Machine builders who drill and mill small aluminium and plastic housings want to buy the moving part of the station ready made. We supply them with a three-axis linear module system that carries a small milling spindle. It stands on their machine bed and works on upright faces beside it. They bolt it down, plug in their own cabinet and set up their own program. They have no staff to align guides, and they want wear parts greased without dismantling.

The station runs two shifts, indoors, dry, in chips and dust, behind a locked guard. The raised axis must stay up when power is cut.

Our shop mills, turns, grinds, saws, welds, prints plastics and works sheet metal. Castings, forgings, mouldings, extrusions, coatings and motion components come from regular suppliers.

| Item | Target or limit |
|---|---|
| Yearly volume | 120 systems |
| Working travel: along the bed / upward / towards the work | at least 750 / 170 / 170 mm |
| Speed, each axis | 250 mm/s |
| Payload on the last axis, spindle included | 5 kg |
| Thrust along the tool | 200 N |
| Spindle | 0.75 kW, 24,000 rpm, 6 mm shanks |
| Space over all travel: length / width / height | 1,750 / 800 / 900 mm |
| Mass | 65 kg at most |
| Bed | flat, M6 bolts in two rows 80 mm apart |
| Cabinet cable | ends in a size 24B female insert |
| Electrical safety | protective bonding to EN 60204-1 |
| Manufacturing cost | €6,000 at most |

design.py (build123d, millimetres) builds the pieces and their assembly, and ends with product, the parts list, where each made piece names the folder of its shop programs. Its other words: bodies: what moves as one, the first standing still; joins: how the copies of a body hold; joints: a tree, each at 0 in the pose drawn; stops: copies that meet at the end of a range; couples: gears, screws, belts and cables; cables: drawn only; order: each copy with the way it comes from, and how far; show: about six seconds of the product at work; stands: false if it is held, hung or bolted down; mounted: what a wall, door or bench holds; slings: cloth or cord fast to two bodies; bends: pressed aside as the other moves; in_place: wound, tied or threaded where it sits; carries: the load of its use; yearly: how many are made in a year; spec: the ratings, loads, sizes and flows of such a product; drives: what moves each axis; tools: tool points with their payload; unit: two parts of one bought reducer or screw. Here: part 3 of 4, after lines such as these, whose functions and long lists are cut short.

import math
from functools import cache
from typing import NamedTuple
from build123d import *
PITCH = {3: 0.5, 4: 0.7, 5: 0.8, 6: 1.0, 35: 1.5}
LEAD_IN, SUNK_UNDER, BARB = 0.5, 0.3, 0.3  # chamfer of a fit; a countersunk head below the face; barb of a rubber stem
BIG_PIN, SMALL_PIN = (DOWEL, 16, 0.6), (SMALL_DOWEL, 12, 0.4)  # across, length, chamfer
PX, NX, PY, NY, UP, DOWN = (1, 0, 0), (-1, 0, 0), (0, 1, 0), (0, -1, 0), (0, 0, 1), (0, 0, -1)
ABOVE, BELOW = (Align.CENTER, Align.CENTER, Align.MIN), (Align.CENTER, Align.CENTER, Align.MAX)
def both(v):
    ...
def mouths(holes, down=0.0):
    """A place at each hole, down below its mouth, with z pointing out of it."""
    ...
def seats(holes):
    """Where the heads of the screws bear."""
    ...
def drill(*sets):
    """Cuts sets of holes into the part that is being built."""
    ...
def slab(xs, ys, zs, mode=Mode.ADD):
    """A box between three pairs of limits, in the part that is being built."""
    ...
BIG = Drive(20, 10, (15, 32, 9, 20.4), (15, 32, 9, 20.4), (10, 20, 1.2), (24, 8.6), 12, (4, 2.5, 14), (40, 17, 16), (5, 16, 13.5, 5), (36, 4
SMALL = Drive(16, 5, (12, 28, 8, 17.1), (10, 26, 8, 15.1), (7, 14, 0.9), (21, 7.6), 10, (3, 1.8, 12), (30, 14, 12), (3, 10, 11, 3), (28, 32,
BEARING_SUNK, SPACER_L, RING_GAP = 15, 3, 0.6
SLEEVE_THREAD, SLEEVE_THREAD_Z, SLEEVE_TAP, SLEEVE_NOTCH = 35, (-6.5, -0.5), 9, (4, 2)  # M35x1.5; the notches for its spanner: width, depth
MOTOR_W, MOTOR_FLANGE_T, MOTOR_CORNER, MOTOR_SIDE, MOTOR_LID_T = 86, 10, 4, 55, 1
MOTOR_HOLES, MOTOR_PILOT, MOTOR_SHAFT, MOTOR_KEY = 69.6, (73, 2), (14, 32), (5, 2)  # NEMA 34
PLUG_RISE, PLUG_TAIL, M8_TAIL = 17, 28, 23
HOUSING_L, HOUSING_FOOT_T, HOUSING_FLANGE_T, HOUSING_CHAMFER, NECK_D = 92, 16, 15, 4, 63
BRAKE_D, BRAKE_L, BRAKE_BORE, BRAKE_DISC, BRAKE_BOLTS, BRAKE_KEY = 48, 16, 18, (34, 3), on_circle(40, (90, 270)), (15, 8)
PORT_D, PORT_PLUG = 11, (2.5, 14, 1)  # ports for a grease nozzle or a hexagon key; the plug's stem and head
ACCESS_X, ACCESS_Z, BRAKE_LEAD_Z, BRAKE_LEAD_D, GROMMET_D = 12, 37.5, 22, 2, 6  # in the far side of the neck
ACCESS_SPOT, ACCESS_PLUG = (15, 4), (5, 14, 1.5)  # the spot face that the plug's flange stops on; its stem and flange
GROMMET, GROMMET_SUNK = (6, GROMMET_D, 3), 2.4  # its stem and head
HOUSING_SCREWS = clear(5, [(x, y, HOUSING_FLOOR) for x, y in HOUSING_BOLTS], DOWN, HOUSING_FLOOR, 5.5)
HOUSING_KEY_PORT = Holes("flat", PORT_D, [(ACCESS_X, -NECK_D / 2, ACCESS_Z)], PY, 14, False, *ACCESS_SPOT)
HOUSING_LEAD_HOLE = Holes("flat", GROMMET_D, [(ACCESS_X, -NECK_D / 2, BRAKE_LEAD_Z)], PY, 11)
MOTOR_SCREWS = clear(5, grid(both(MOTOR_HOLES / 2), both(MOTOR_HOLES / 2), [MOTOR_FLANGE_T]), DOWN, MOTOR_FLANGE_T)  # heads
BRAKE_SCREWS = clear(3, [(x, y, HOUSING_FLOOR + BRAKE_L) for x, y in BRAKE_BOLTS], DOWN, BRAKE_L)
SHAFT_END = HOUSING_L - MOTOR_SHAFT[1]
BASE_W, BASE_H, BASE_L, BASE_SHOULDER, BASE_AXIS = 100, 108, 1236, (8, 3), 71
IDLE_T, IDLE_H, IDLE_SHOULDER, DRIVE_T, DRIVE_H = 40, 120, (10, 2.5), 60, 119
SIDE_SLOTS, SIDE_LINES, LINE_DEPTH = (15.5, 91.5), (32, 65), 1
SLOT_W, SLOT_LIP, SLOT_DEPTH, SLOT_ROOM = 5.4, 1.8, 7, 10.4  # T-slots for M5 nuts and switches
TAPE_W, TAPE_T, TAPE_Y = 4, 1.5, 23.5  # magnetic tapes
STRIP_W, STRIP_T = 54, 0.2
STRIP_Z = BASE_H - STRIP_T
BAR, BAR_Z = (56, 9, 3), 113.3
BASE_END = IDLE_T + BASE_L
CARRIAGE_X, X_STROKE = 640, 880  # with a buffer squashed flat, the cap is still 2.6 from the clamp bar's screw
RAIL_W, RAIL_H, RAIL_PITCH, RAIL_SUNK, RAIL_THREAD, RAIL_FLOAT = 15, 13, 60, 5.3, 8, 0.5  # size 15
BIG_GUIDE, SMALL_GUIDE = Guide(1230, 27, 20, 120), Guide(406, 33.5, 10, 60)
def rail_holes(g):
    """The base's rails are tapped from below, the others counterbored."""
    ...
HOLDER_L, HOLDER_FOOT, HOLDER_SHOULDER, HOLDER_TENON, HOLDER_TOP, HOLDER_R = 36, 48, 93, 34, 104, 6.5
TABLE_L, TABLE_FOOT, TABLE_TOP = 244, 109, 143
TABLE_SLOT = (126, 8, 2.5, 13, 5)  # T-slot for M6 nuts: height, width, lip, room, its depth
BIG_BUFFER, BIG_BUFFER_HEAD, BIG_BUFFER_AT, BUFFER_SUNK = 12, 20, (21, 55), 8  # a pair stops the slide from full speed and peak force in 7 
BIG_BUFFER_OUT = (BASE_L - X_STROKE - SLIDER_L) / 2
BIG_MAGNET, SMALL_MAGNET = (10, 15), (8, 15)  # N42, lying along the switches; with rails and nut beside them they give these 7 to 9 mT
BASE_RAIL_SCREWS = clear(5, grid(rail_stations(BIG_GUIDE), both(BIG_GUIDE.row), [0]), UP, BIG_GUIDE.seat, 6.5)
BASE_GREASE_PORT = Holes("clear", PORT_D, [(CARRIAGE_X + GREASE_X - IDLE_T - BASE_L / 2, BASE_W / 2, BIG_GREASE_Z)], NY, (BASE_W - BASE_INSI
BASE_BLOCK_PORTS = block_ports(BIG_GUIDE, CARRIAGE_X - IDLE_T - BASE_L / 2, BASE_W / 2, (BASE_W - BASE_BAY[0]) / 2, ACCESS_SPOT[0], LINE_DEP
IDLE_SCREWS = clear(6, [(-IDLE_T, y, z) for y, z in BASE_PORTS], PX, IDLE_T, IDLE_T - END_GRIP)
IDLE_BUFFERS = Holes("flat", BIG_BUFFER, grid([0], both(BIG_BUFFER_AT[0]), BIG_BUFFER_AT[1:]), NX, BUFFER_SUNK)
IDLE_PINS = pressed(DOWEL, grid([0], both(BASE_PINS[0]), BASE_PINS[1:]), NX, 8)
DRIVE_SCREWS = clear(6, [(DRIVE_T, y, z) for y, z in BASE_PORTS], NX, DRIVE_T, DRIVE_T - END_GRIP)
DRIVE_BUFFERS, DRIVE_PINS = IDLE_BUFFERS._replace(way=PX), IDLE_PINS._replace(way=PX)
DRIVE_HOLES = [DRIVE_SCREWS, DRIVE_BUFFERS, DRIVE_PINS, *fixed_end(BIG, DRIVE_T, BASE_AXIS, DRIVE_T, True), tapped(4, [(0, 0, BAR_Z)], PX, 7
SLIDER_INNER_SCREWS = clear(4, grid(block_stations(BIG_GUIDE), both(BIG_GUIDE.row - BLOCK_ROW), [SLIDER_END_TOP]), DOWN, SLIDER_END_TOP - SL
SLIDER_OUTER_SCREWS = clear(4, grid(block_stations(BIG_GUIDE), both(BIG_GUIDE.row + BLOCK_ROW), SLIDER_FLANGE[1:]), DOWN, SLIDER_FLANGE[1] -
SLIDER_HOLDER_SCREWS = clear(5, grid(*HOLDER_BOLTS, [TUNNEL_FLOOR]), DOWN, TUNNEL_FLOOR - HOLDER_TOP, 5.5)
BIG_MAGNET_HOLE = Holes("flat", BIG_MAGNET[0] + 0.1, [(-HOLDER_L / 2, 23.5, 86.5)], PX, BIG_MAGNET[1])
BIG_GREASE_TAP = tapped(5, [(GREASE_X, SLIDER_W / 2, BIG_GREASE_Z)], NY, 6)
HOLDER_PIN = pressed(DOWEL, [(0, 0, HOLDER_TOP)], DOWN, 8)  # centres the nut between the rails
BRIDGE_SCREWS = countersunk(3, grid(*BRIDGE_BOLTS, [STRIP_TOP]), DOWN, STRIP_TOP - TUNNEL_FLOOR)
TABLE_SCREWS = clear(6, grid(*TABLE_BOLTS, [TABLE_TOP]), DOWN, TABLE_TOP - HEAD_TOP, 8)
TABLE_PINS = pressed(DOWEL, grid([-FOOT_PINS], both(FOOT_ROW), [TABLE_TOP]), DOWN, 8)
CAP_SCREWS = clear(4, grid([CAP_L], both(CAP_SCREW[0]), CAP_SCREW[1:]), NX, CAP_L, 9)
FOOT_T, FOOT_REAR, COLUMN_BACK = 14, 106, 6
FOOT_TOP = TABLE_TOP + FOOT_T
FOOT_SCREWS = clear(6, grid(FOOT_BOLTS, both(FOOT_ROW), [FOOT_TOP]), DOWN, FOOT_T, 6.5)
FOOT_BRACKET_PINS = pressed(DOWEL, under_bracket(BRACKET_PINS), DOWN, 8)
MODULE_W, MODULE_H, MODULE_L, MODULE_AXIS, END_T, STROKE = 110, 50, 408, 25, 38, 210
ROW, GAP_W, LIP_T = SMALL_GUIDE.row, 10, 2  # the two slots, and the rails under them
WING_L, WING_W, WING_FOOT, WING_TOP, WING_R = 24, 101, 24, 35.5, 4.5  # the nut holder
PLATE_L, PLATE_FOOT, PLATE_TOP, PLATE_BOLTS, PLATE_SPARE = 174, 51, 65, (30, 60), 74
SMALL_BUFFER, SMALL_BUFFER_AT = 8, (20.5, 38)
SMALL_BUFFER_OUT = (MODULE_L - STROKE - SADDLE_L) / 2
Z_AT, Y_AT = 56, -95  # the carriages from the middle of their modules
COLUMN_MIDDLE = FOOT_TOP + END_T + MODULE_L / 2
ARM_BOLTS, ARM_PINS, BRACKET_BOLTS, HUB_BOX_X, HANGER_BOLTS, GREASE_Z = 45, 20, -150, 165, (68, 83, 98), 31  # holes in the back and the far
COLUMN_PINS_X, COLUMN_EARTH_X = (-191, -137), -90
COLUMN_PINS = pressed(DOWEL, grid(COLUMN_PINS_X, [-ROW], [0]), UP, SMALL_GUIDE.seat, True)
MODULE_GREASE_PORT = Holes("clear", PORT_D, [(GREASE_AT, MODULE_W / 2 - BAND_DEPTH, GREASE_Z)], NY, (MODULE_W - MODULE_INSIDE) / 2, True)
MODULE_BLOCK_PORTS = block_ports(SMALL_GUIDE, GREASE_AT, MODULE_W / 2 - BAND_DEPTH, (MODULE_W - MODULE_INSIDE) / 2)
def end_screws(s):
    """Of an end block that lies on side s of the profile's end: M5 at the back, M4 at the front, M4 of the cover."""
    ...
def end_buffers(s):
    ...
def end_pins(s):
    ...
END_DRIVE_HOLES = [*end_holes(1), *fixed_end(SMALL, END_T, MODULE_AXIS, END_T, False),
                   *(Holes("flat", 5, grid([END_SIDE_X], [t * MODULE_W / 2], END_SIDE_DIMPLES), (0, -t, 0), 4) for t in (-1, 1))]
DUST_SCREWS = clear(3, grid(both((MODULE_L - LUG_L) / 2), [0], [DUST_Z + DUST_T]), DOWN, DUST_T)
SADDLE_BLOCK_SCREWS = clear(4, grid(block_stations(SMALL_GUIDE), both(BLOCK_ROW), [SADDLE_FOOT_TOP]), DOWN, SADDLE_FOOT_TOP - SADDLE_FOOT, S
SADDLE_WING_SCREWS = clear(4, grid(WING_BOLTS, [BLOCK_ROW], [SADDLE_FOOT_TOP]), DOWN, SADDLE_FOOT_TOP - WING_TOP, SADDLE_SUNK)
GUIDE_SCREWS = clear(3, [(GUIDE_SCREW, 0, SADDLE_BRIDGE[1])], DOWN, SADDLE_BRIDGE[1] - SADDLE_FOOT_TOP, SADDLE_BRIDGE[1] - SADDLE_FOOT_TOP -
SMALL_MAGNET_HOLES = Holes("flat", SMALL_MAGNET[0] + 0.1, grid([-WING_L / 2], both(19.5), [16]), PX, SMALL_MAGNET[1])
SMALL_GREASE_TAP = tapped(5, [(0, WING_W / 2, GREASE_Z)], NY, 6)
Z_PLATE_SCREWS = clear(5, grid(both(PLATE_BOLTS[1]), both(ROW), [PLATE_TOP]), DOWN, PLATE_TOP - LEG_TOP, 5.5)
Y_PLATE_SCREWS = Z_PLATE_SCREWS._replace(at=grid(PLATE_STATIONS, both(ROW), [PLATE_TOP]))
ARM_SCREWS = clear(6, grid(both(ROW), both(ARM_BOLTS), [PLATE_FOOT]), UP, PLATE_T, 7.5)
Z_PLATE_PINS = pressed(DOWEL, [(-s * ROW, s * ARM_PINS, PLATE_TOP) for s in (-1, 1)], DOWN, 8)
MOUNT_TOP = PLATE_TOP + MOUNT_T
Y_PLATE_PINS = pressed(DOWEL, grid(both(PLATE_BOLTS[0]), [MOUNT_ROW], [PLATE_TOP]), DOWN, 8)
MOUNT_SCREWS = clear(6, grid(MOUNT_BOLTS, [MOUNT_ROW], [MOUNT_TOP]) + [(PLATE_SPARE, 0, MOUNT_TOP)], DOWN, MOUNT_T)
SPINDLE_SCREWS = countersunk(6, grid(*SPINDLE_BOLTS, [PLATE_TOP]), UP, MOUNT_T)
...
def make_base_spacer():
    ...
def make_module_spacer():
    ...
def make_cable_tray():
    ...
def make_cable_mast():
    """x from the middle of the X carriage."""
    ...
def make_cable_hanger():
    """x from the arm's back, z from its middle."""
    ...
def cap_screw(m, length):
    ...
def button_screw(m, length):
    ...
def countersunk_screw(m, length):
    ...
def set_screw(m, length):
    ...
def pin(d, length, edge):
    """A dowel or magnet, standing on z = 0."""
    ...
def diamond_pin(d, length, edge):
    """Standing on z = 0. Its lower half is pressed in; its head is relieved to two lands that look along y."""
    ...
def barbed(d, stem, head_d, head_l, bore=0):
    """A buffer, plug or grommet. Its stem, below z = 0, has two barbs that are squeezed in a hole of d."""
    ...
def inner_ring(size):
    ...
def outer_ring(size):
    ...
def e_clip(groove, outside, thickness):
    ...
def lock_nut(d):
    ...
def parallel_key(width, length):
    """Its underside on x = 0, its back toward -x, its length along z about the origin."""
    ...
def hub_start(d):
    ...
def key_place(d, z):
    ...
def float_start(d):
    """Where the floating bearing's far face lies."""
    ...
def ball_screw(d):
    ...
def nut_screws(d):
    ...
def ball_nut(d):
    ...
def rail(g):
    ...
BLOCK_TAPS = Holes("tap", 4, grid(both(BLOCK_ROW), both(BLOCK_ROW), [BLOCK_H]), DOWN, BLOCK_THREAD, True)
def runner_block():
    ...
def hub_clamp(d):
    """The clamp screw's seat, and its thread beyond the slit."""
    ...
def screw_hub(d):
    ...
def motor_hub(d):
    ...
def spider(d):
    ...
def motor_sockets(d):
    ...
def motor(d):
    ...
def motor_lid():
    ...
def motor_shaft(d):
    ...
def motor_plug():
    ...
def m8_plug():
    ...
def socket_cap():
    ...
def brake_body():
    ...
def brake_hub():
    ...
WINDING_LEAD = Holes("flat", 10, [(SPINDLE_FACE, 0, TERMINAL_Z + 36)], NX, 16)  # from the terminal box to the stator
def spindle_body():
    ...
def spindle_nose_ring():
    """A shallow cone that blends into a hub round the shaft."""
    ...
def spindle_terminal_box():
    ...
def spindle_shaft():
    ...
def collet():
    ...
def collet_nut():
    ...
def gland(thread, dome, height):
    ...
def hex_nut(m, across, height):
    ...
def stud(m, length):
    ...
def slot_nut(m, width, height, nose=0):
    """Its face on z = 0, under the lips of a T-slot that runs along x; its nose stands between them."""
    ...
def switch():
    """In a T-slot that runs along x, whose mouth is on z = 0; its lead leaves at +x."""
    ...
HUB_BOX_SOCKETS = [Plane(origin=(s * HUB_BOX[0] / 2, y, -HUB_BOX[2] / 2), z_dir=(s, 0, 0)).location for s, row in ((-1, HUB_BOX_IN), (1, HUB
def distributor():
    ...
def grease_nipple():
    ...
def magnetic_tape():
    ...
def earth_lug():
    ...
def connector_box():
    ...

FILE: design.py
def connector_box_lid():
    with BuildPart() as p:
        with BuildSketch(Plane.XY.offset(BOX[2])):
            RectangleRounded(*BOX[:2], 2)
            Rectangle(*SOCKET_CUT, mode=Mode.SUBTRACT)
        extrude(amount=BOX_LID_T)
        drill(BOX_LID_SCREWS, SOCKET_TAPS)
    return p.part


def socket():
    """A bulkhead housing with its male insert, on the lid's face."""
    (length, width, thick), (body, high) = SOCKET_FLANGE, SOCKET_BODY
    with BuildPart() as p:
        Box(length, width, thick, align=ABOVE)
        Box(body, width, high, align=ABOVE)
        Box(*SOCKET_INSERT, align=BELOW)
        with BuildSketch(Plane.XY.offset(high)):
            Rectangle(*SOCKET_CUT)
        extrude(amount=-high / 2, mode=Mode.SUBTRACT)
        with BuildSketch(Plane.XY.offset(high / 2)):
            with GridLocations(SOCKET_PITCH, SOCKET_PITCH, *SOCKET_POLES):
                Circle(SOCKET_PIN[0] / 2)
        extrude(amount=SOCKET_PIN[1])
        for s in (-1, 1):
            slab((s * 25, s * 45), both(width / 2 + 3), (high - 14, high - 6))  # locking levers
        drill(SOCKET_SCREWS)
    return p.part


def energy_chain(c):
    """About the middle of its bend: the fixed run below, the moving run above, both toward +x."""
    w, r, (fixed, moving) = c.inside / 2 + CHAIN_SIDE, CHAIN_R, c.legs
    with BuildLine() as way:
        Line((fixed, -r), (0, -r))
        ThreePointArc((0, -r), (-r, 0), (0, r))
        Line((0, r), (moving, r))
    path, ends = way.wire(), [(fixed, -r), (moving, r)]
    pivots, middles = [path @ (k / c.links) for k in range(c.links + 1)], [(k + 0.5) / c.links for k in range(c.links)]
    with BuildPart() as p:
        with BuildSketch(Plane.XZ):
            trace(path, CHAIN_H)
            with Locations(*ends):
                Circle(CHAIN_H / 2)
            with Locations(*pivots):
                Circle(CHAIN_PIN / 2 + 0.1, mode=Mode.SUBTRACT)
        extrude(amount=w, both=True)
        with BuildSketch(Plane.XZ):
            trace(path, CHAIN_H + 2)
            with Locations(*ends):
                Circle(CHAIN_H / 2 + 1)
            with Locations(*(Location(path @ u, math.degrees(math.atan2((path % u).Y, (path % u).X))) for u in middles)):
                with Locations(*((0, s * (CHAIN_H / 2 - CHAIN_BAR[1] / 2 + 1)) for s in (-1, 1))):
                    Rectangle(CHAIN_BAR[0], CHAIN_BAR[1] + 2, mode=Mode.SUBTRACT)  # leaves the crossbars
        extrude(amount=c.inside / 2, both=True, mode=Mode.SUBTRACT)
        for s in (-1, 1):
            with BuildSketch(Plane.XZ.offset(s * w)):
                with Locations(*pivots):
                    Circle(CHAIN_H / 2 - 2)  # where one link laps the next
            extrude(amount=-s * CHAIN_SIDE / 4, mode=Mode.SUBTRACT)
            for x, z in ends:
                slab((x - CHAIN_END[0], x + CHAIN_END[0]), (s * w, s * (w - CHAIN_SIDE / 2 - 0.1)), (z - CHAIN_END[0], z + CHAIN_END[0]), Mode.SUBTRACT)  # room for a bracket's cheek
    return p.part


@cache
def chain_end(c):
    """On its sheet, under its pivot; the chain leaves toward -x."""
    w, (start, end, teeth, thick) = c.inside / 2 + CHAIN_SIDE, CHAIN_END
    with BuildPart() as p:
        slab((start, end), both(w), (0, thick))
        for s in (-1, 1):
            slab((-CHAIN_H / 2, end), (s * w, s * (w - CHAIN_SIDE / 2)), (0, CHAIN_H))
            with Locations(Plane(origin=(0, s * (w - CHAIN_SIDE / 2), CHAIN_H / 2), z_dir=PY)):
                Cylinder(CHAIN_PIN / 2, CHAIN_SIDE)
        with Locations(*(((end + teeth) / 2, y, 0) for y in (k * c.inside / 4 for k in (-1.5, -0.5, 0.5, 1.5)))):
            Box(teeth - end, CHAIN_SIDE, thick, align=ABOVE)  # the cables are tied to these teeth
        drill(chain_end_holes(c))
    return p.part


# ================================================================== where things stand
def frame(origin, x, z):
    return Plane(origin=origin, x_dir=x, z_dir=z).location


def terminal(origin, lead, out):
    """Of a ring terminal on a face that looks toward out; its barrel points toward lead."""
    return frame(origin, Vector(out).cross(Vector(lead)), out)


BASE_MIDDLE, CARRIAGE = Pos(IDLE_T + BASE_L / 2, 0, 0), Pos(CARRIAGE_X, 0, 0)
BRACKET = CARRIAGE * Pos(COLUMN_BACK, 0, FOOT_TOP)
ARM_BACK, ARM_MIDDLE = CARRIAGE_X + COLUMN_BACK - PLATE_TOP, COLUMN_MIDDLE + Z_AT
COLUMN, ARM = frame((CARRIAGE_X + COLUMN_BACK, 0, COLUMN_MIDDLE), UP, NX), frame((ARM_BACK, 0, ARM_MIDDLE), PY, NX)
MODULES = [COLUMN, ARM]
Z_SLIDE, Y_SLIDE = SLIDES = [COLUMN * Pos(Z_AT, 0, 0), ARM * Pos(Y_AT, 0, 0)]
MODULE_ENDS = [(m * Pos(s * MODULE_L / 2, 0, 0), s) for m in MODULES for s in (-1, 1)]
SADDLES = [m * Rot(0, 0, a) * Pos(0, ROW, 0) for m in SLIDES for a in (0, 180)]
STRIP_GUIDES = [at * Rot(0, 0, a) for at in SADDLES for a in (0, 180)]
MODULE_RAILS = [m * Pos(0, y, SMALL_GUIDE.seat) for m in MODULES for y in both(ROW)]
BASE_RAILS = [BASE_MIDDLE * Pos(0, y, BIG_GUIDE.seat) for y in both(BIG_GUIDE.row)]
X_DRIVE = frame((BASE_END + DRIVE_T, 0, BASE_AXIS), UP, PX)
MODULE_DRIVES = [m * frame((MODULE_L / 2 + END_T, 0, MODULE_AXIS), PY, PX) for m in MODULES]
DRIVES = [(X_DRIVE, BIG), *((m, SMALL) for m in MODULE_DRIVES)]
X_NUT = CARRIAGE * frame((HOLDER_L / 2, 0, BASE_AXIS), PY, PX)
MODULE_NUTS = [m * frame((WING_L / 2, 0, MODULE_AXIS), PY, PX) for m in SLIDES]
MOTOR_FACE, LOCK_NUT_AT = Pos(0, 0, HOUSING_L), Pos(0, 0, SPACER_L - BEARING_SUNK)
MOTOR_PLUGS = [m * MOTOR_FACE * at * Rot(0, 0, 180 * (d is BIG)) for m, d in DRIVES for at in motor_sockets(d)]
CAPS = [CARRIAGE * Rot(0, 0, a) * Pos(TABLE_L / 2, 0, 0) for a in (0, 180)]
BARS = [frame((IDLE_T + STRIP_T, 0, BAR_Z), PY, PX), frame((BASE_END - STRIP_T, 0, BAR_Z), PY, NX)]
SPINDLE = Y_SLIDE * frame((SPINDLE_REAR, 0, MOUNT_TOP + SPINDLE_FOOT), UP, NX)
HANGER = Pos(ARM_BACK, 0, ARM_MIDDLE)
HANGER_GLAND_AT = HANGER * frame((0, *HANGER_GLAND), PY, NX)
X_BEND = Pos(X_CHAIN.fixed - X_CHAIN.legs[0], X_CHAIN.y, MAST_FLOOR - CHAIN_H / 2 - CHAIN_R)
Z_BEND = frame((ARM_BACK + HANGER_OUT + CHAIN_H / 2 + CHAIN_R, Z_CHAIN.y, Z_CHAIN.legs[0] - Z_CHAIN.fixed), DOWN, NX)
CHAIN_ENDS = [(bend * Pos(leg, 0, s * CHAIN_R) * Rot(180 * over, 0, 0) * Pos(0, 0, -CHAIN_H / 2), c, sheet)  # on the tray, under the mast's foot, on the mast, on the hanger
              for bend, c, ends in ((X_BEND, X_CHAIN, ((0, TRAY_T), (1, SHEET_T))), (Z_BEND, Z_CHAIN, ((1, SHEET_T), (1, SHEET_T)))) for leg, s, (over, sheet) in zip(c.legs, (-1, 1), ends)]
BOX_BACK = frame((BOX_AT[0], BASE_W / 2, BOX_AT[1]), PX, PY)
SOCKET = BOX_BACK * Pos(0, 0, BOX[2] + BOX_LID_T)
SWITCHES = [*(frame((x, BASE_W / 2, SIDE_SLOTS[1]), PX, PY) for x in X_SWITCHES), *(m * frame((x, y, 0), PX, DOWN) for m in MODULES for x, y in MODULE_SWITCHES)]
EARTH_POINTS = [terminal((EARTH_X, BASE_W / 2, SIDE_SLOTS[0]), NX, PY), *(CARRIAGE * terminal(at, lead, PX) for at, (_, lead) in zip(MAST_EARTH_TAPS.at, MAST_EARTHS)),
                COLUMN * terminal((COLUMN_EARTH_X, ROW, 0), PX, DOWN), HANGER * terminal(HANGER_SCREWS.at[2], DOWN, PX)]
HUB_BOXES = [m * Pos(HUB_BOX_X, 0, 0) for m in MODULES]
HUB_BOX_PLUGS = ("Switch plug", "Switch plug", "Signal plug", "Switch plug", "Brake plug", "Feedback plug")  # what each socket takes; their poles differ, so unlike leads cannot be swapped
HUB_BOX_USED = ((0, 1, 2, 3, 4, 5), (0, 1, 2, 3, 5))  # the arm has no brake
M8_PLUGS = [box * HUB_BOX_SOCKETS[k] for box, used in zip(HUB_BOXES, HUB_BOX_USED) for k in used]
M8_KINDS = [HUB_BOX_PLUGS[k] for used in HUB_BOX_USED for k in used]

def m8_plugs(kind):
    return [at * m8_plug() for at, its_kind in zip(M8_PLUGS, M8_KINDS) if its_kind == kind]


def bearing_pair(d):
    return [Pos(0, 0, -BEARING_SUNK - k * d.bearing[2]) for k in (2, 1)]


def clip_place(d):
    return Pos(0, 0, float_start(d) - d.clip[2])


def hub_places(d):
    """On the screw, and on the motor's shaft."""
    return [Pos(0, 0, hub_start(d)), Pos(0, 0, SHAFT_END + d.hub[1] + d.slip[1]) * Rot(180, 0, 0)]


def fit(part, holes, *frames, down=None):
    """A copy of the part in each of the holes, in each frame."""
    return [f * at * part for f in frames or [Location()] for at in (seats(holes) if down is None else mouths(holes, down))]


def pin_places(holes, at):
    """Of the dowel and the diamond pin in a pair of holes; the lands stand square to the line between the two."""
    first, second = map(Vector, holes.at)
    way = Vector(holes.way)
    return [at * frame(p + way * holes.depth, second - first, -way) for p in (first, second)]


BASE_IDLE, BASE_DRIVE = Pos(IDLE_T, 0, 0), Pos(BASE_END, 0, 0)
BASE_PIN_PAIRS = [pin_places(IDLE_PINS, BASE_IDLE), pin_places(DRIVE_PINS, BASE_DRIVE)]
PLATE_PIN_PAIRS = [pin_places(holes, at) for holes, at in ((TABLE_PINS, CARRIAGE), (FOOT_BRACKET_PINS, CARRIAGE), (Z_PLATE_PINS, Z_SLIDE), (Y_PLATE_PINS, Y_SLIDE))]
MODULE_PIN_PAIRS = [pin_places(end_pins(s), at) for at, s in MODULE_ENDS]


if __name__ == "__main__":
    housing = make_coupling_housing()
    profile, cover, idle_block, drive_block = make_module_profile(), make_module_cover(), make_module_idle_block(), make_module_drive_block()
    saddle, holder, guide, sleeve, small_spacer = make_saddle(), make_module_nut_holder(), make_strip_guide(), make_module_retaining_sleeve(), make_module_spacer()
    column_strip, arm_strip, lug = make_dust_strip(), make_arm_dust_strip(), earth_lug()
    cap, bar, tape = make_carriage_cap(), make_clamp_bar(), magnetic_tape()
    dowel, small_dowel, port_plug = pin(*BIG_PIN), pin(*SMALL_PIN), barbed(PORT_D, *PORT_PLUG)
    big_buffer, small_buffer = barbed(BIG_BUFFER, BUFFER_SUNK, BIG_BUFFER_HEAD, BIG_BUFFER_OUT), barbed(SMALL_BUFFER, BUFFER_SUNK, SMALL_BUFFER, SMALL_BUFFER_OUT)
    z_drive = MODULE_DRIVES[0]
    assembly = Compound(children=[
        BASE_MIDDLE * make_base_profile(),  # Base profile-1
        BASE_IDLE * make_base_idle_block(),  # Base idle block-1
        BASE_DRIVE * make_base_drive_block(),  # Base drive block-1
        *[*fit(cap_screw(6, 50), IDLE_SCREWS, BASE_IDLE), *fit(cap_screw(6, 50), DRIVE_SCREWS, BASE_DRIVE)],  # Base end screw
        *[*fit(big_buffer, IDLE_BUFFERS, BASE_IDLE), *fit(big_buffer, DRIVE_BUFFERS, BASE_DRIVE)],  # Base buffer
        *[at * dowel for at, _ in BASE_PIN_PAIRS],  # Base end dowel
        *[at * diamond_pin(*BIG_PIN) for _, at in BASE_PIN_PAIRS],  # Base end diamond pin
        *[at * rail(BIG_GUIDE) for at in BASE_RAILS],  # Base rail
        *fit(cap_screw(5, 20), BASE_RAIL_SCREWS, BASE_MIDDLE),  # Base rail screw
        *[CARRIAGE * Pos(x, y, BIG_GUIDE.seat) * runner_block() for x in both(BIG_GUIDE.spread) for y in both(BIG_GUIDE.row)],  # Base runner block
        CARRIAGE * make_slider(),  # Slider-1
        *fit(cap_screw(4, 10), SLIDER_OUTER_SCREWS, CARRIAGE),  # Base runner screw
        *fit(cap_screw(4, 45), SLIDER_INNER_SCREWS, CARRIAGE),  # Long runner screw
        CARRIAGE * make_base_nut_holder(),  # Base nut holder-1
        *fit(dowel, HOLDER_PIN, CARRIAGE, down=HOLDER_PIN.depth),  # Holder dowel
        *fit(cap_screw(5, 20), SLIDER_HOLDER_SCREWS, CARRIAGE),  # Base holder screw
        X_NUT * ball_nut(BIG),  # Base ball nut-1
        *fit(cap_screw(6, 20), nut_screws(BIG), X_NUT),  # Base nut screw
        X_DRIVE * ball_screw(BIG),  # Base ball screw-1
        *[X_DRIVE * at * inner_ring(BIG.bearing) for at in bearing_pair(BIG)],  # Base fixed inner ring
        *[X_DRIVE * at * outer_ring(BIG.bearing) for at in bearing_pair(BIG)],  # Base fixed outer ring
        X_DRIVE * Pos(0, 0, float_start(BIG)) * inner_ring(BIG.floating),  # Base floating inner ring-1
        X_DRIVE * Pos(0, 0, float_start(BIG)) * outer_ring(BIG.floating),  # Base floating outer ring-1
        X_DRIVE * clip_place(BIG) * e_clip(*BIG.clip),  # Base circlip-1
        X_DRIVE * Pos(0, 0, -BEARING_SUNK) * make_base_spacer(),  # Base spacer-1
        X_DRIVE * LOCK_NUT_AT * lock_nut(BIG),  # Base lock nut-1
        X_DRIVE * make_base_retaining_sleeve(),  # Base retaining sleeve-1
        X_DRIVE * key_place(BIG, hub_start(BIG) + BIG.hub[1] / 2) * parallel_key(BIG.key[0], BIG.key[2]),  # Base key-1
        X_DRIVE * hub_places(BIG)[0] * screw_hub(BIG),  # Base screw hub-1
        X_DRIVE * hub_places(BIG)[1] * motor_hub(BIG),  # Base motor hub-1
        *fit(cap_screw(*BIG.hub_screw[:2]), hub_clamp(BIG)[0], *(X_DRIVE * at for at in hub_places(BIG))),  # Base hub screw
        X_DRIVE * Pos(0, 0, SHAFT_END - BIG.hub[2]) * spider(BIG),  # Base spider-1
        X_DRIVE * MOTOR_FACE * motor(BIG),  # Base motor-1
        X_DRIVE * MOTOR_FACE * motor_shaft(BIG),  # Base motor shaft-1
        X_DRIVE * MOTOR_FACE * Pos(0, 0, BIG.motor_l - MOTOR_LID_T) * motor_lid(),  # Base motor lid-1
        *[BASE_MIDDLE * Pos(0, y, STRIP_Z - TAPE_T) * tape for y in both(TAPE_Y)],  # Magnetic tape
        CARRIAGE * make_strip_bridge(),  # Strip bridge-1
        *fit(countersunk_screw(3, 10), BRIDGE_SCREWS, CARRIAGE, down=SUNK_UNDER),  # Bridge screw
        CARRIAGE * make_cover_strip(),  # Cover strip-1
        *[at * bar for at in BARS],  # Clamp bar
        *[at * Pos(0, 0, BAR[2]) * button_screw(4, 10) for at in BARS],  # Clamp bar screw
        CARRIAGE * make_table(),  # Table-1
        *fit(cap_screw(6, 25), TABLE_SCREWS, CARRIAGE),  # Table screw
        *[at * cap for at in CAPS],  # Carriage cap
        *fit(button_screw(4, 40), CAP_SCREWS, *CAPS),  # Cap screw
        CARRIAGE * make_foot_plate(),  # Foot plate-1
        *fit(cap_screw(6, 20), FOOT_SCREWS, CARRIAGE),  # Foot screw
        BRACKET * make_column_bracket(),  # Column bracket-1
        *fit(cap_screw(6, 80), BRACKET_LONG_SCREWS, BRACKET),  # Bracket long screw
        *fit(cap_screw(5, 16), BRACKET_TOE_SCREWS, BRACKET),  # Bracket toe screw
        *fit(cap_screw(6, 20), BRACKET_HIGH_SCREWS, BRACKET),  # Column upper screw
        *fit(cap_screw(6, 30), BRACKET_LOW_SCREWS, BRACKET),  # Column lower screw
        *[at * dowel for at, _ in PLATE_PIN_PAIRS],  # Dowel
        *[at * diamond_pin(*BIG_PIN) for _, at in PLATE_PIN_PAIRS],  # Diamond pin
        *fit(dowel, COLUMN_PINS, COLUMN, down=8),  # Column dowel
        *[m * profile for m in MODULES],  # Module profile
        *[m * cover for m in MODULES],  # Module cover
        *[at * idle_block for at, s in MODULE_ENDS if s < 0],  # Module idle block
        *[at * drive_block for at, s in MODULE_ENDS if s > 0],  # Module drive block
        *[c for at, s in MODULE_ENDS for c in fit(cap_screw(5, 45), end_screws(s)[0], at)],  # Module rear screw
        *[c for at, s in MODULE_ENDS for c in fit(cap_screw(4, 45), end_screws(s)[1], at)],  # Module front screw
        *[c for at, s in MODULE_ENDS for c in fit(cap_screw(4, 45), end_screws(s)[2], at)],  # Cover screw
        *[c for at, s in MODULE_ENDS for c in fit(small_buffer, end_buffers(s), at)],  # Module buffer
        *[at * small_dowel for at, _ in MODULE_PIN_PAIRS],  # Module end dowel
        *[at * diamond_pin(*SMALL_PIN) for _, at in MODULE_PIN_PAIRS],  # Module end diamond pin
        *[at * rail(SMALL_GUIDE) for at in MODULE_RAILS],  # Module rail
        *fit(cap_screw(4, 16), rail_holes(SMALL_GUIDE), *MODULE_RAILS),  # Module rail screw
        *[at * Pos(x, 0, SMALL_GUIDE.seat) * runner_block() for at in SADDLES for x in both(SMALL_GUIDE.spread)],  # Module runner block
        *[at * saddle for at in SADDLES],  # Saddle
        *fit(cap_screw(4, 8), SADDLE_BLOCK_SCREWS, *SADDLES),  # Module runner screw
        *[m * holder for m in SLIDES],  # Module nut holder
        *fit(cap_screw(4, 12), SADDLE_WING_SCREWS, *SADDLES),  # Module holder screw
        *[at * ball_nut(SMALL) for at in MODULE_NUTS],  # Module ball nut
        *fit(cap_screw(5, 20), nut_screws(SMALL), *MODULE_NUTS),  # Module nut screw
        *[at * guide for at in STRIP_GUIDES],  # Strip guide
        *fit(button_screw(3, 6), GUIDE_SCREWS, *STRIP_GUIDES),  # Strip guide screw
        *[Z_SLIDE * Pos(0, y, 0) * column_strip for y in both(ROW)],  # Dust strip
        *[Y_SLIDE * Pos(0, y, 0) * arm_strip for y in both(ROW)],  # Arm dust strip
        *fit(button_screw(3, 6), DUST_SCREWS, *(m * Pos(0, y, 0) for m in MODULES for y in both(ROW))),  # Dust strip screw
        *[m * ball_screw(SMALL) for m in MODULE_DRIVES],  # Module ball screw
        *[m * at * inner_ring(SMALL.bearing) for m in MODULE_DRIVES for at in bearing_pair(SMALL)],  # Module fixed inner ring
        *[m * at * outer_ring(SMALL.bearing) for m in MODULE_DRIVES for at in bearing_pair(SMALL)],  # Module fixed outer ring
        *[m * Pos(0, 0, float_start(SMALL)) * inner_ring(SMALL.floating) for m in MODULE_DRIVES],  # Module floating inner ring
        *[m * Pos(0, 0, float_start(SMALL)) * outer_ring(SMALL.floating) for m in MODULE_DRIVES],  # Module floating outer ring
        *[m * clip_place(SMALL) * e_clip(*SMALL.clip) for m in MODULE_DRIVES],  # Module circlip
        *[m * Pos(0, 0, -BEARING_SUNK) * small_spacer for m in MODULE_DRIVES],  # Module spacer
        *[m * LOCK_NUT_AT * lock_nut(SMALL) for m in MODULE_DRIVES],  # Module lock nut
        *[m * sleeve for m in MODULE_DRIVES],  # Module retaining sleeve
        *[m * key_place(SMALL, hub_start(SMALL) + SMALL.hub[1] / 2) * parallel_key(SMALL.key[0], SMALL.key[2]) for m in MODULE_DRIVES],  # Module key
        *[m * hub_places(SMALL)[0] * screw_hub(SMALL) for m in MODULE_DRIVES],  # Module screw hub
        *[m * hub_places(SMALL)[1] * motor_hub(SMALL) for m in MODULE_DRIVES],  # Module motor hub
        *fit(cap_screw(*SMALL.hub_screw[:2]), hub_clamp(SMALL)[0], *(m * at for m in MODULE_DRIVES for at in hub_places(SMALL))),  # Module hub screw
        *[m * Pos(0, 0, SHAFT_END - SMALL.hub[2]) * spider(SMALL) for m in MODULE_DRIVES],  # Module spider
        *[m * MOTOR_FACE * motor(SMALL) for m in MODULE_DRIVES],  # Module motor
        *[m * MOTOR_FACE * motor_shaft(SMALL) for m in MODULE_DRIVES],  # Module motor shaft
        *[m * MOTOR_FACE * Pos(0, 0, SMALL.motor_l - MOTOR_LID_T) * motor_lid() for m in MODULE_DRIVES],  # Module motor lid
        *[m * housing for m, _ in DRIVES],  # Coupling housing
        *fit(cap_screw(5, 16), HOUSING_SCREWS, *(m for m, _ in DRIVES)),  # Housing screw
        *fit(cap_screw(5, 20), MOTOR_SCREWS, *(m * MOTOR_FACE for m, _ in DRIVES)),  # Motor screw
        *fit(barbed(PORT_D, *ACCESS_PLUG), HOUSING_KEY_PORT, *(m for m, _ in DRIVES)),  # Housing plug
        *fit(barbed(GROMMET_D, *GROMMET), HOUSING_LEAD_HOLE, X_DRIVE, MODULE_DRIVES[1], down=GROMMET_SUNK),  # Blind grommet
        *fit(barbed(GROMMET_D, *GROMMET, BRAKE_LEAD_D), HOUSING_LEAD_HOLE, z_drive, down=GROMMET_SUNK),  # Grommet
        z_drive * brake_body(),  # Brake-1
        z_drive * brake_hub(),  # Brake hub-1
        z_drive * key_place(SMALL, BRAKE_KEY[0] + BRAKE_KEY[1] / 2) * parallel_key(SMALL.key[0], BRAKE_KEY[1]),  # Brake key-1
        *fit(cap_screw(3, 25), BRAKE_SCREWS, z_drive),  # Brake screw
        *fit(pin(*BIG_MAGNET, 0.2), BIG_MAGNET_HOLE, CARRIAGE, down=BIG_MAGNET[1]),  # Base magnet
        *fit(pin(*SMALL_MAGNET, 0.2), SMALL_MAGNET_HOLES, *SLIDES, down=SMALL_MAGNET[1]),  # Module magnet
        *[*fit(port_plug, BASE_GREASE_PORT, BASE_MIDDLE), *fit(port_plug, MODULE_GREASE_PORT, *MODULES)],  # Port plug
        *[*(c for h in BASE_BLOCK_PORTS for c in fit(port_plug, h, BASE_MIDDLE)), *(c for m in MODULES for h in MODULE_BLOCK_PORTS for c in fit(port_plug, h, m))],  # Block port plug
        *[*fit(grease_nipple(), BIG_GREASE_TAP, CARRIAGE), *fit(grease_nipple(), SMALL_GREASE_TAP, *SLIDES)],  # Grease nipple
        Z_SLIDE * make_z_plate(),  # Z plate-1
        Y_SLIDE * make_y_plate(),  # Y plate-1
        *[*fit(cap_screw(5, 14), Z_PLATE_SCREWS, Z_SLIDE), *fit(cap_screw(5, 14), Y_PLATE_SCREWS, Y_SLIDE)],  # Plate screw
        *fit(cap_screw(6, 16), ARM_SCREWS, Z_SLIDE),  # Arm screw
        Y_SLIDE * make_spindle_mount(),  # Spindle mount-1
        *fit(cap_screw(6, 20), MOUNT_SCREWS, Y_SLIDE),  # Mount screw
        *fit(countersunk_screw(6, 16), SPINDLE_SCREWS, Y_SLIDE, down=SUNK_UNDER),  # Spindle screw
        SPINDLE * spindle_body(),  # Spindle body-1
        SPINDLE * spindle_terminal_box(),  # Spindle terminal box-1
        SPINDLE * Pos(0, 0, SPINDLE_CAP_END) * spindle_nose_ring(),  # Spindle nose ring-1
        SPINDLE * spindle_shaft(),  # Spindle shaft-1
        SPINDLE * collet(),  # Collet-1
        SPINDLE * collet_nut(),  # Collet nut-1
        SPINDLE * Pos(GLAND_X, 0, TERMINAL_Z) * Rot(180, 0, 0) * gland(*SPINDLE_GLAND),  # Spindle gland-1
        *[at * switch() for at in SWITCHES],  # Switch
        *[at * Pos(SWITCH_SCREW, 0, 6 - SLOT_DEPTH) * set_screw(3, 6) for at in SWITCHES],  # Switch screw
        *[at * distributor() for at in HUB_BOXES],  # Distributor
        *fit(cap_screw(6, 12), HUB_BOX_SCREWS, *HUB_BOXES),  # Distributor screw
        *m8_plugs("Switch plug"),  # Switch plug
        *m8_plugs("Signal plug"),  # Signal plug
        *m8_plugs("Brake plug"),  # Brake plug
        *m8_plugs("Feedback plug"),  # Feedback plug
        HUB_BOXES[1] * HUB_BOX_SOCKETS[4] * socket_cap(),  # Socket cap-1
        *[at * motor_plug() for at in MOTOR_PLUGS[::2]],  # Motor plug
        *[at * motor_plug() for at in MOTOR_PLUGS[1::2]],  # Encoder plug
        Location() * make_cable_tray(),  # Cable tray-1
        *fit(button_screw(5, 8), TRAY_SCREWS),  # Sheet screw
        BOX_BACK * connector_box(),  # Connector box-1
        *fit(button_screw(5, 10), BOX_SCREWS, BOX_BACK),  # Box screw
        *[c for entries in BOX_ENTRIES for c in fit(gland(*M12_GLAND), entries, BOX_BACK)],  # Box gland
        BOX_BACK * connector_box_lid(),  # Box lid-1
        SOCKET * socket(),  # Socket-1
        *[*fit(button_screw(4, 10), BOX_LID_SCREWS, BOX_BACK), *fit(button_screw(4, 10), SOCKET_SCREWS, SOCKET)],  # Lid screw
        *[frame((x, BASE_W / 2 - SLOT_LIP, SIDE_SLOTS[0]), PX, PY) * slot_nut(*BASE_SLOT_NUT) for x in (*TRAY_BOLTS, *(BOX_AT[0] + x for x in both(BOX_BOLTS)), EARTH_X)],  # Base slot nut
        *[at * lug for at in EARTH_POINTS],  # Earth terminal
        *[at * Pos(0, 0, EARTH_LUG[1]) * button_screw(5, 8) for at in EARTH_POINTS[:-1]],  # Earth screw
        EARTH_POINTS[-1] * Pos(0, 0, EARTH_LUG[1]) * button_screw(5, 12),  # Arm earth screw-1
        CARRIAGE * make_cable_mast(),  # Cable mast-1
        *fit(button_screw(6, 10), MAST_SCREWS, CARRIAGE),  # Mast screw
        *[CARRIAGE * frame((x, BASE_W / 2 - TABLE_SLOT[2], z), PX, PY) * slot_nut(*TABLE_SLOT_NUT) for x, _, z in MAST_SCREWS.at[:2]],  # Table slot nut
        HANGER * make_cable_hanger(),  # Cable hanger-1
        *fit(button_screw(5, 12), HANGER_SCREWS, HANGER)[:2],  # Hanger screw
        HANGER_GLAND_AT * gland(*M12_GLAND),  # Hanger gland-1
        HANGER_GLAND_AT * Pos(0, 0, -SHEET_T - 6) * hex_nut(12, 18, 6),  # Gland nut-1
        X_BEND * energy_chain(X_CHAIN),  # X chain-1
        Z_BEND * energy_chain(Z_CHAIN),  # Z chain-1
        *[at * chain_end(c) for at, c, _ in CHAIN_ENDS[:2]],  # X chain end
        *[at * chain_end(c) for at, c, _ in CHAIN_ENDS[2:]],  # Z chain end
        *[one for at, c, sheet in CHAIN_ENDS for one in fit(stud(3, 8), chain_end_holes(c), at, down=CHAIN_END[3] + sheet)],  # Chain stud
        *[one for at, c, _ in CHAIN_ENDS for one in fit(hex_nut(3, 5.5, 2.4), chain_end_holes(c), at)],  # Chain nut
    ])


# ================================================================== the product
def named(piece, count=1, k=0):
    """The k-th lot of count copies of a piece."""
    return [f"{piece}-{k * count + n + 1}" for n in range(count)]


def pins(k, where=""):
    """The k-th pair of a dowel and a diamond pin."""
    return [f"{where} {piece}-{k + 1}".strip().capitalize() for piece in ("dowel", "diamond pin")]


def point(at, *p):
    return [round(v, 3) for v in (at * Pos(*p)).position]


def heading(at, way):
    return [round(a - b, 3) for a, b in zip(point(at, *way), point(at, 0, 0, 0))]


def put(copies, way=None, travel=60, at=Location()):
    copies = [copies] if isinstance(copies, str) else copies
    return {"put": copies, "from": heading(at, way), "travel": travel} if way else {"put": copies}


def group(name, *steps):
    return {"group": name, "steps": list(steps)}


def made(name, material, finish, *threads):
    return name, {"folder": name.lower().replace(" ", "_"), "material": material, "finish": finish, **({"threads": list(threads)} if threads else {})}


def unit(name, finish, material, grams, *threads):
    return {"bought": name, "finish": finish, "material": material, "grams": grams, **({"threads": list(threads)} if threads else {})}


def thread(male, d, pitch, start, end):
    return {"male": male, "d": d, "pitch": pitch, "from": list(start), "to": list(end)}


def threads_of(holes):
    return [thread(False, holes.d, PITCH[holes.d], p, Vector(p) + Vector(holes.way) * holes.depth) for p in holes.at]


def sleeve_threads(holes):
    return [t for h in holes if h.d == SLEEVE_THREAD for t in threads_of(h)]


def sockets_of(places, d, length):
    return [thread(True, d, 1, point(at, 0, 0, 0), point(at, 0, 0, length)) for at in places]


BLACK, CLEAR, BRONZE, WHITE, MOTOR_BLACK = "#242426 anodised aluminium", "aluminium", "#6b625b anodised aluminium", "#e4e4e2 plastic", "#28282a anodised aluminium"
ALLOY, EXTRUSION, ACETAL, STRIP_STEEL, TRAY_STEEL, SHEET, TURNING_STEEL = "aluminium 6061-T6", "aluminium 6063-T6", "acetal (POM)", "stainless steel 430", "steel DC01", "structural steel S355", "free-cutting steel 11SMnPb30"
BAND, NYLON = "rubber NBR", "PA12"  # the dust strips are cut from flat belting, faced with polyamide fabric on both sides
SCREWS = {"Base end screw": "M6x50", "Base rail screw": "M5x20", "Base runner screw": "M4x10", "Long runner screw": "M4x45", "Base holder screw": "M5x20", "Base nut screw": "M6x20", "Base hub screw": "M5x16",
          "Table screw": "M6x25", "Foot screw": "M6x20", "Bracket long screw": "M6x80", "Bracket toe screw": "M5x16", "Column upper screw": "M6x20",
          "Column lower screw": "M6x30", "Module rear screw": "M5x45", "Module front screw": "M4x45", "Cover screw": "M4x45", "Module rail screw": "M4x16", "Module runner screw": "M4x8",
          "Module holder screw": "M4x12", "Module nut screw": "M5x20", "Module hub screw": "M3x10", "Housing screw": "M5x16", "Motor screw": "M5x20", "Brake screw": "M3x25",
          "Plate screw": "M5x14", "Arm screw": "M6x16", "Mount screw": "M6x20", "Distributor screw": "M6x12"}
SPINDLE_NAME = "air-cooled spindle motor 220 V 0.75 kW 24000 rpm, ER11"
BOX_NAME = "die-cast box 176 x 64 x 46 with gasketed lid, drilled and tapped to order"
BRAKE_NAME = "spring-applied holding brake 24 V 7 W 0.62 Nm"  # arm, head and payload turn the screw with 0.14 Nm

def drive_parts(kind, d, g, torque, fixed, floating, grams):
    """What is bought for the guide and the drive of a module."""
    screw = f"rolled ball screw {d.screw_d}x{d.lead} C7 with flanged nut, to order: ends machined, oil hole in the flange's seating face"
    stepper = f"closed-loop stepper motor NEMA 34, 70 V 6 A {torque} Nm, {d.motor_l} long, with encoder"
    bearing, bore = f"angular-contact ball bearing {fixed}, sealed, matched for pairs", d.bearing[0]
    hub = lambda size: unit(f"jaw coupling hub {d.hub[0]}, clamp type, bore {size} with keyway", "aluminium", "aluminium", grams["hub"], *threads_of(hub_clamp(d)[1]))
    return {f"{kind} {piece}": part for piece, part in {
        "rail": unit(f"linear guide rail, size {RAIL_W}, {g.length} long" + ", tapped from below" * (g is BIG_GUIDE), "steel", "steel", grams["rail"], *(threads_of(rail_holes(g)) if g is BIG_GUIDE else ())),
        "runner block": unit(f"linear guide runner block, size {RAIL_W}, 24 kN static, light preload, sealed, caged balls with long-term grease, flush grease nipples in the sides of its end caps", "steel", "steel", 190, *threads_of(BLOCK_TAPS)),
        "ball screw": unit(screw, "steel", "steel", grams["screw"], thread(True, bore, 1, (0, 0, 0), (0, 0, 1 - BEARING_SUNK))),
        "ball nut": unit(screw, "steel", "steel", grams["nut"]),
        "fixed inner ring": unit(bearing, "steel", "steel", grams["ring"]),
        "fixed outer ring": unit(bearing, "steel", "steel", 2 * grams["ring"]),
        "floating inner ring": {"bought": f"BEARING {floating}"},
        "floating outer ring": {"bought": f"BEARING {floating}"},
        "circlip": {"bought": f"DIN6799 {d.clip[0]}"},
        "lock nut": unit(f"slotted bearing lock nut M{bore}x1, self-locking", "blackened steel", "steel", grams["lock"], thread(False, bore, 1, (0, 0, 0), (0, 0, d.lock_nut[1]))),
        "key": unit(f"parallel key DIN 6885 A {d.key[0]}x{d.key[0]}x{d.key[2]}", "steel", "steel", grams["key"]),
        "screw hub": hub(d.end_d),
        "motor hub": hub(MOTOR_SHAFT[0]) if d is BIG else unit(f"jaw coupling hub {d.hub[0]} with friction slip clutch set to 1.6 Nm, clamp type, bore {MOTOR_SHAFT[0]} with keyway", "blackened steel", "steel", 150, *threads_of(hub_clamp(d)[1])),
        "spider": unit(f"jaw coupling spider {d.hub[0]}, 98 Shore A", "red plastic", "TPU", 5),
        "motor": unit(stepper, MOTOR_BLACK, "steel", grams["motor"], *sockets_of(motor_sockets(d), 12, 10)),
        "motor shaft": unit(stepper, "steel", "steel", grams["rotor"]),
        "motor lid": unit(stepper, "#ececec paint", "aluminium", 17),
        "buffer": unit(f"polyurethane buffer with barbed stem, {BIG_BUFFER_HEAD if d is BIG else SMALL_BUFFER} across", "#d9a520 plastic", "TPU", grams["buffer"]),
    }.items()}


def chain_parts(axis, c, grams):
    name = f"energy chain, inside {CHAIN_H - 2 * CHAIN_BAR[1]} x {c.inside}, R{CHAIN_R}, {c.links} links of {CHAIN_PITCH}, with end brackets and tie plates"
    return {f"{axis} chain": {**unit(name, "black plastic", "PA6", grams), "flexible": True}, f"{axis} chain end": unit(name, "black plastic", "PA6", 6)}


def housing_plugs(n):
    return [*named("Housing plug", 1, n), ("Blind grommet-1", "Grommet-1", "Blind grommet-2")[n]]


def drive_train(kind, k, n):
    """Of the n-th drive, the k-th of its kind: the copies that turn, those that stand, and how they are joined."""
    one = lambda piece: f"{kind} {piece}-{k + 1}"
    turning = [*(one(p) for p in ("ball screw", "floating inner ring", "circlip", "spacer", "lock nut", "key", "screw hub", "motor hub", "spider", "motor shaft")),
               *named(f"{kind} fixed inner ring", 2, k), *named(f"{kind} hub screw", 2, k)]
    standing = [*(one(p) for p in ("floating outer ring", "retaining sleeve", "motor", "motor lid")), *named(f"{kind} fixed outer ring", 2, k), *named("Coupling housing", 1, n),
                *named("Housing screw", 4, n), *named("Motor screw", 4, n), *named("Motor plug", 1, n), *named("Encoder plug", 1, n), *named("Switch", 3, n), *named("Switch screw", 3, n), *housing_plugs(n)]
    joins = [[one("screw hub"), one("ball screw"), "clamp"], [one("motor hub"), one("motor shaft"), "clamp"], [one("floating inner ring"), one("ball screw"), "press"],
             *([plug, *named("Coupling housing", 1, n), "press"] for plug in housing_plugs(n))]
    return turning, standing, joins


def nut_steps(kind, k, n, at, length):
    """The ball screw takes its nut holder and floating bearing; at: its drive's frame."""
    one = lambda piece: f"{kind} {piece}-{k + 1}"
    return [put([one("ball screw"), one("ball nut")]), put(one("nut holder"), DOWN, length, at), put(named(f"{kind} nut screw", 6, k), UP, 30, at),
            put([one("floating inner ring"), one("floating outer ring")], DOWN, 30, at), put(one("circlip"), NX, 30, at)]


def drive_steps(kind, k, n, at, brake=False):
    """From the fixed bearings to the motor. The screw's hub is drawn tight in its place, with a key through the port in the neck."""
    one = lambda piece: f"{kind} {piece}-{k + 1}"
    inner, outer, clamp = named(f"{kind} fixed inner ring", 2, k), named(f"{kind} fixed outer ring", 2, k), named(f"{kind} hub screw", 2, k)
    return [*(put(list(pair), UP, 100, at) for pair in zip(inner, outer)), put(one("spacer"), UP, 80, at), put(one("lock nut"), UP, 80, at), put(one("retaining sleeve"), UP, 80, at),
            put([one("key"), *["Brake key-1"] * brake], NX, 20, at), put(named("Coupling housing", 1, n), UP, 70, at), put(named("Housing screw", 4, n), UP, 110, at),
            *[put(["Brake-1", "Brake hub-1"], UP, 100, at), put(named("Brake screw", 2), UP, 100, at)] * brake,
            group(f"hub {n + 1}", put(one("screw hub")), put(clamp[0], NY, 40, at)), put(f"@hub {n + 1}", UP, 80, at), put(housing_plugs(n), NY, 20, at), put(one("spider"), UP, 60, at),
            group(f"motor {n + 1}", put([one("motor"), one("motor shaft"), one("motor lid")]), put(one("motor hub"), DOWN, 30, at), put(clamp[1], PY, 40, at)),
            put(f"@motor {n + 1}", UP, 70, at), put(named("Motor screw", 4, n), UP, 150, at)]


def switch_steps(n, along, out, at):
    """Each switch slides along its slot from the nearer end."""
    low, home, high = named("Switch", 3, n)
    return [put(low, NX, along, at), put(home, PX, along, at), put(high, PX, along, at), put(named("Switch screw", 3, n), out, 20, at)]


def chain_end_parts(k):
    return [f"{'XZ'[k // 2]} chain end-{k % 2 + 1}", *named("Chain stud", 2, k), *named("Chain nut", 2, k)]


def chain_end_steps(k):
    """The studs are pressed in from behind the sheet."""
    at = CHAIN_ENDS[k][0]
    return [put(named("Chain stud", 2, k), DOWN, 20, at), put(chain_end_parts(k)[0], UP, 20, at), put(named("Chain nut", 2, k), UP, 20, at)]


def dust_strips(k):
    return named(("Dust strip", "Arm dust strip")[k], 2)


def dust_strip_bends(k, plate_screws):
    """Each strip with what dips it: its saddle (the second lies at -y), that saddle's guides, and the screws in both."""
    return [[strip, c] for strip, n, screws in zip(dust_strips(k), (2 * k + 1, 2 * k), (plate_screws[::2], plate_screws[1::2]))
            for c in (*named("Saddle", 1, n), *named("Strip guide", 2, n), *named("Strip guide screw", 2, n), *screws)]


def module_parts(k):
    """Of the column (0) or the arm (1): the copies that stand, those that slide, the joins and the steps."""
    at, drive, n = MODULES[k], MODULE_DRIVES[k], k + 1
    lot = lambda piece, count=1: named(piece, count, k)
    ends = lambda piece, e: named(piece, 2, 2 * k + e)
    port_plugs, located = [f"Port plug-{k + 2}", *named("Block port plug", 4, n)], [pins(2 * k + e, "Module end") for e in (0, 1)]
    magnets, blocks = lot("Module magnet", 2), lot("Module idle block") + lot("Module drive block")
    standing = [*lot("Module profile"), *lot("Module cover"), *blocks, *lot("Module rear screw", 4), *lot("Module front screw", 4), *lot("Cover screw", 4), *lot("Module buffer", 4),
                *lot("Module rail", 2), *lot("Module rail screw", 14), *located[0], *located[1], *dust_strips(k), *lot("Dust strip screw", 4), *lot("Distributor"), *lot("Distributor screw", 2), *port_plugs]
    sliding = [*lot("Module runner block", 4), *lot("Saddle", 2), *lot("Module runner screw", 16), *lot("Module nut holder"), *lot("Module holder screw", 4), *lot("Module ball nut"),
               *lot("Module nut screw", 6), *lot("Strip guide", 4), *lot("Strip guide screw", 4), *magnets, *named("Grease nipple", 1, n)]
    joins = [*([m, *lot("Module nut holder"), "glue"] for m in magnets), *([b, blocks[e], "press"] for e in (0, 1) for b in ends("Module buffer", e) + located[e]),
             *([plug, *lot("Module profile"), "press"] for plug in port_plugs)]
    steps = [group(f"carriage {n + 1}", *nut_steps("Module", k, n, drive, 330), put(magnets, NX, 20, at), put(named("Grease nipple", 1, n), PY, 20, at), put(lot("Saddle", 2), UP, 30, at),
                   put(lot("Module holder screw", 4), UP, 30, at), put(lot("Module runner block", 4), DOWN, 30, at), put(lot("Module runner screw", 16), UP, 30, at),
                   put(lot("Strip guide", 4), UP, 20, at), put(lot("Strip guide screw", 4), UP, 20, at)),
             *(group(f"end {n + 1}.{e + 1}", put(blocks[e]), put(located[e] + ends("Module buffer", e), (1 - 2 * e, 0, 0), 30, at)) for e in (0, 1)),
             group(("column", "arm module")[k], put(lot("Module profile")), put(lot("Module rail", 2), PX, 420, at), put(lot("Module rail screw", 14), UP, 60, at), *switch_steps(n, 160, DOWN, at),
                   put(f"@carriage {n + 1}", PX, 450, at), {"put": dust_strips(k), "in_place": "threaded"},
                   *(step for e, way in enumerate((NX, PX)) for step in (put(f"@end {n + 1}.{e + 1}", way, 120, at), put(ends("Module rear screw", e) + ends("Module front screw", e), way, 60, at))),
                   put(lot("Dust strip screw", 4), UP, 20, at), put(lot("Module cover"), UP, 30, at), put(ends("Cover screw", 0), NX, 60, at), put(ends("Cover screw", 1), PX, 60, at),
                   *drive_steps("Module", k, n, drive, brake=k == 0), put(lot("Distributor"), DOWN, 30, at), put(lot("Distributor screw", 2), DOWN, 30, at), put(port_plugs[:1] + port_plugs[3:], PY, 10, at), put(port_plugs[1:3], NY, 10, at))]
    return standing, sliding, joins, steps


X_TURNING, _, X_JOINS = drive_train("Base", 0, 0)
Z_TURNING, Z_DRIVE_PARTS, Z_JOINS = drive_train("Module", 0, 1)
Y_TURNING, Y_DRIVE_PARTS, Y_JOINS = drive_train("Module", 1, 2)
COLUMN_PARTS, Z_CARRIAGE_PARTS, COLUMN_JOINS, COLUMN_STEPS = module_parts(0)
ARM_PARTS, Y_CARRIAGE_PARTS, ARM_JOINS, ARM_STEPS = module_parts(1)
SIGNAL_PLUGS, PLATE_SCREWS = [f"{kind}-{M8_KINDS[:k + 1].count(kind)}" for k, kind in enumerate(M8_KINDS)], named("Plate screw", 12)
SPINDLE_PARTS = ["Spindle body-1", "Spindle terminal box-1", "Spindle nose ring-1"]


# ------------------------------------------------------------------ cables
def run(body, at, *points):
    """Points (place, heading) of a cable on one body, given in the frame at."""
    return [[body, point(at, *p), heading(at, way)] for p, way in points]


def backwards(points):
    return [[body, p, [-v for v in way]] for body, p, way in reversed(points)]


def cable(d, *runs, finish="black rubber"):
    return {"d": d, "finish": finish, "through": [p for r in runs for p in r]}


def into_plug(body, plug):
    return run(body, plug, ((PLUG_TAIL, 0, PLUG_RISE), NX))


def into_m8(body, k):
    return run(body, M8_PLUGS[k], ((0, 0, M8_TAIL), DOWN))


EARTH, SHEATH_END = "green and yellow plastic", (GLAND_X, 0, TERMINAL_Z + 14)
WORLD, MAST_LANE, LOOP_BACK = Location(), CARRIAGE_X + MAST_FACE + SHEET_T + CHAIN_H / 2, 3 * CABLE_D
BOX_LANES = dict(zip(LANES, (0, 1, 2, 5, 4, 3)))  # the gland of each


def from_socket(s, k):
    """From the socket's insert, out through the k-th gland at end s of the box."""
    y, z = BOX_GLANDS[k]
    inside, outside = s * (BOX[0] / 2 - GLAND_THREAD), s * (BOX[0] / 2 + M12_GLAND[2])
    start = ((s * SOCKET_INSERT[0] / 2, y / 2, z + 2), (s, 0, 0)) if z > BOX[2] / 2 else ((s * 30, y / 2, BOX[2] + BOX_LID_T - SOCKET_INSERT[2]), (s, 0, -1))
    return run("base", BOX_BACK, start, ((inside, y, z), (s, 0, 0)), ((outside, y, z), (s, 0, 0)))


def through_chain(lane, bend, c, fixed_on, moving_on):
    y, r, (fixed, moving) = (LANES[lane] - c.y) * heading(bend, PY)[1], CHAIN_R, c.legs
    return [*run(fixed_on, bend, ((fixed + CHAIN_END[2], y, -r), NX), ((fixed, y, -r), NX)),
            *run(moving_on, bend, ((0, y, -r), NX), ((-r, y, 0), UP), ((0, y, r), PX), ((moving + CHAIN_END[2], y, r), PX))]


def to_mast(lane):
    """From the connector box through the X chain, back over the mast's foot and up its web."""
    y, x, z = LANES[lane], X_CHAIN.moving + CHAIN_END[2], MAST_FLOOR - CHAIN_H / 2 + LOOP_BACK
    return [*from_socket(-1, BOX_LANES[lane]), *through_chain(lane, X_BEND, X_CHAIN, "base", "carriage"),
            *run("carriage", WORLD, ((x + LOOP_BACK, y, z), UP), ((x, y, z + LOOP_BACK), NX), ((MAST_LANE + LOOP_BACK, y, z + LOOP_BACK), NX), ((MAST_LANE, y, z + 2 * LOOP_BACK), UP))]


def past_chain(lane):
    """On up the mast, beside the Z chain."""
    y = LANES[lane] - 5
    return run("carriage", WORLD, ((MAST_LANE, y, MAST_TIES[1][1]), UP), ((MAST_LANE, y, MAST_TOP + 5), UP))


def to_hanger(lane):
    return through_chain(lane, Z_BEND, Z_CHAIN, "carriage", "arm")


def into_terminal(body, k):
    return run(body, EARTH_POINTS[k], ((0, -EARTH_LUG[2], EARTH_LUG[1]), PY))


def to_spindle():
    """Through the hanger's gland and a free loop into the terminal box."""
    return [*to_mast("spindle"), *to_hanger("spindle"), *run("arm", HANGER, ((30, *HANGER_GLAND), NX), ((-24, *HANGER_GLAND), NX)),
            *run("head", SPINDLE, ((0, 45, -140), (1, -0.6, 0)), ((GLAND_X, 0, TERMINAL_Z - 70), UP), ((GLAND_X, 0, TERMINAL_Z - SPINDLE_GLAND[2]), UP), (SHEATH_END, UP))]


def phase(y, finish):
    """A core from the sheath's end to the stator."""
    x, _, z = WINDING_LEAD.at[0]
    return cable(1.8, run("head", SPINDLE, ((GLAND_X, y / 2, SHEATH_END[2]), UP), ((x, y, z), NX), ((x - WINDING_LEAD.depth, y, z), NX)), finish=finish)


def module_leads(k):
    """Switches and encoder to the distributor."""
    at, body, plug, (low, home, high) = MODULES[k], ("carriage", "arm")[k], 6 * k, MODULE_SWITCHES
    lead = lambda s: ((s[0] + SWITCH_L / 2, s[1], 3), PX)
    return [cable(2.5, run(body, at, lead(low), ((high[0] - 42, low[1], 3), PX), ((high[0] - 16, low[1], -5), PX)), into_m8(body, plug + 1)),
            cable(2.5, run(body, at, lead(home), ((HANGER_Y[1] + 1, home[1], 3), PX)), into_m8(body, plug + 3)),
            cable(2.5, run(body, at, lead(high)), into_m8(body, plug)),
            cable(5, backwards(into_plug(body, MOTOR_PLUGS[2 * k + 3])), run(body, at, ((MODULE_L / 2 + 160, 62, -35), NX), ((MODULE_L / 2 + 60, 42, -27), (-1, -0.3, 0.1))), into_m8(body, plug + 5 - k))]


def base_lead(k):
    """A switch of the base, along its slot and the wall, and round into the far end of the connector box."""
    wall, z, start = BASE_W / 2 + 1.5, SIDE_SLOTS[1], X_SWITCHES[k] + SWITCH_L / 2
    out, level, entry = (X_SWITCHES[1] - 50, start + 2, start + 2)[k], 78 + 4 * k, (2, 1, 3)[k]
    turn = BOX_AT[0] + BOX[0] / 2 + M12_GLAND[2] + 14 + 6 * k
    return cable(3, run("base", WORLD, ((start, wall - 4.5, z), PX), ((out, wall - 4.5, z), PX), ((out + 20, wall + 0.5, z), PX), ((out + 45, wall + 0.5, level), PX),
                        ((turn - 12, wall + 0.5, level), PX), ((turn, wall + 3, level - 12), DOWN)), backwards(from_socket(1, entry)))


product = {
    "name": "Three-axis linear module system",
    "yearly": 120,
    "pieces": {
        **dict(made(n, EXTRUSION, CLEAR) for n in ("Base profile", "Module profile", "Module cover")),
        **dict(made(n, ALLOY, BLACK) for n in ("Base idle block", "Table", "Clamp bar", "Module idle block", "Saddle", "Coupling housing", "Z plate", "Y plate")),
        **dict(made(n, ALLOY, BLACK, *sleeve_threads(holes)) for n, holes in (("Base drive block", DRIVE_HOLES), ("Module drive block", END_DRIVE_HOLES))),
        **dict(made(n, ALLOY, CLEAR) for n in ("Slider", "Base nut holder", "Module nut holder", "Spindle mount")),
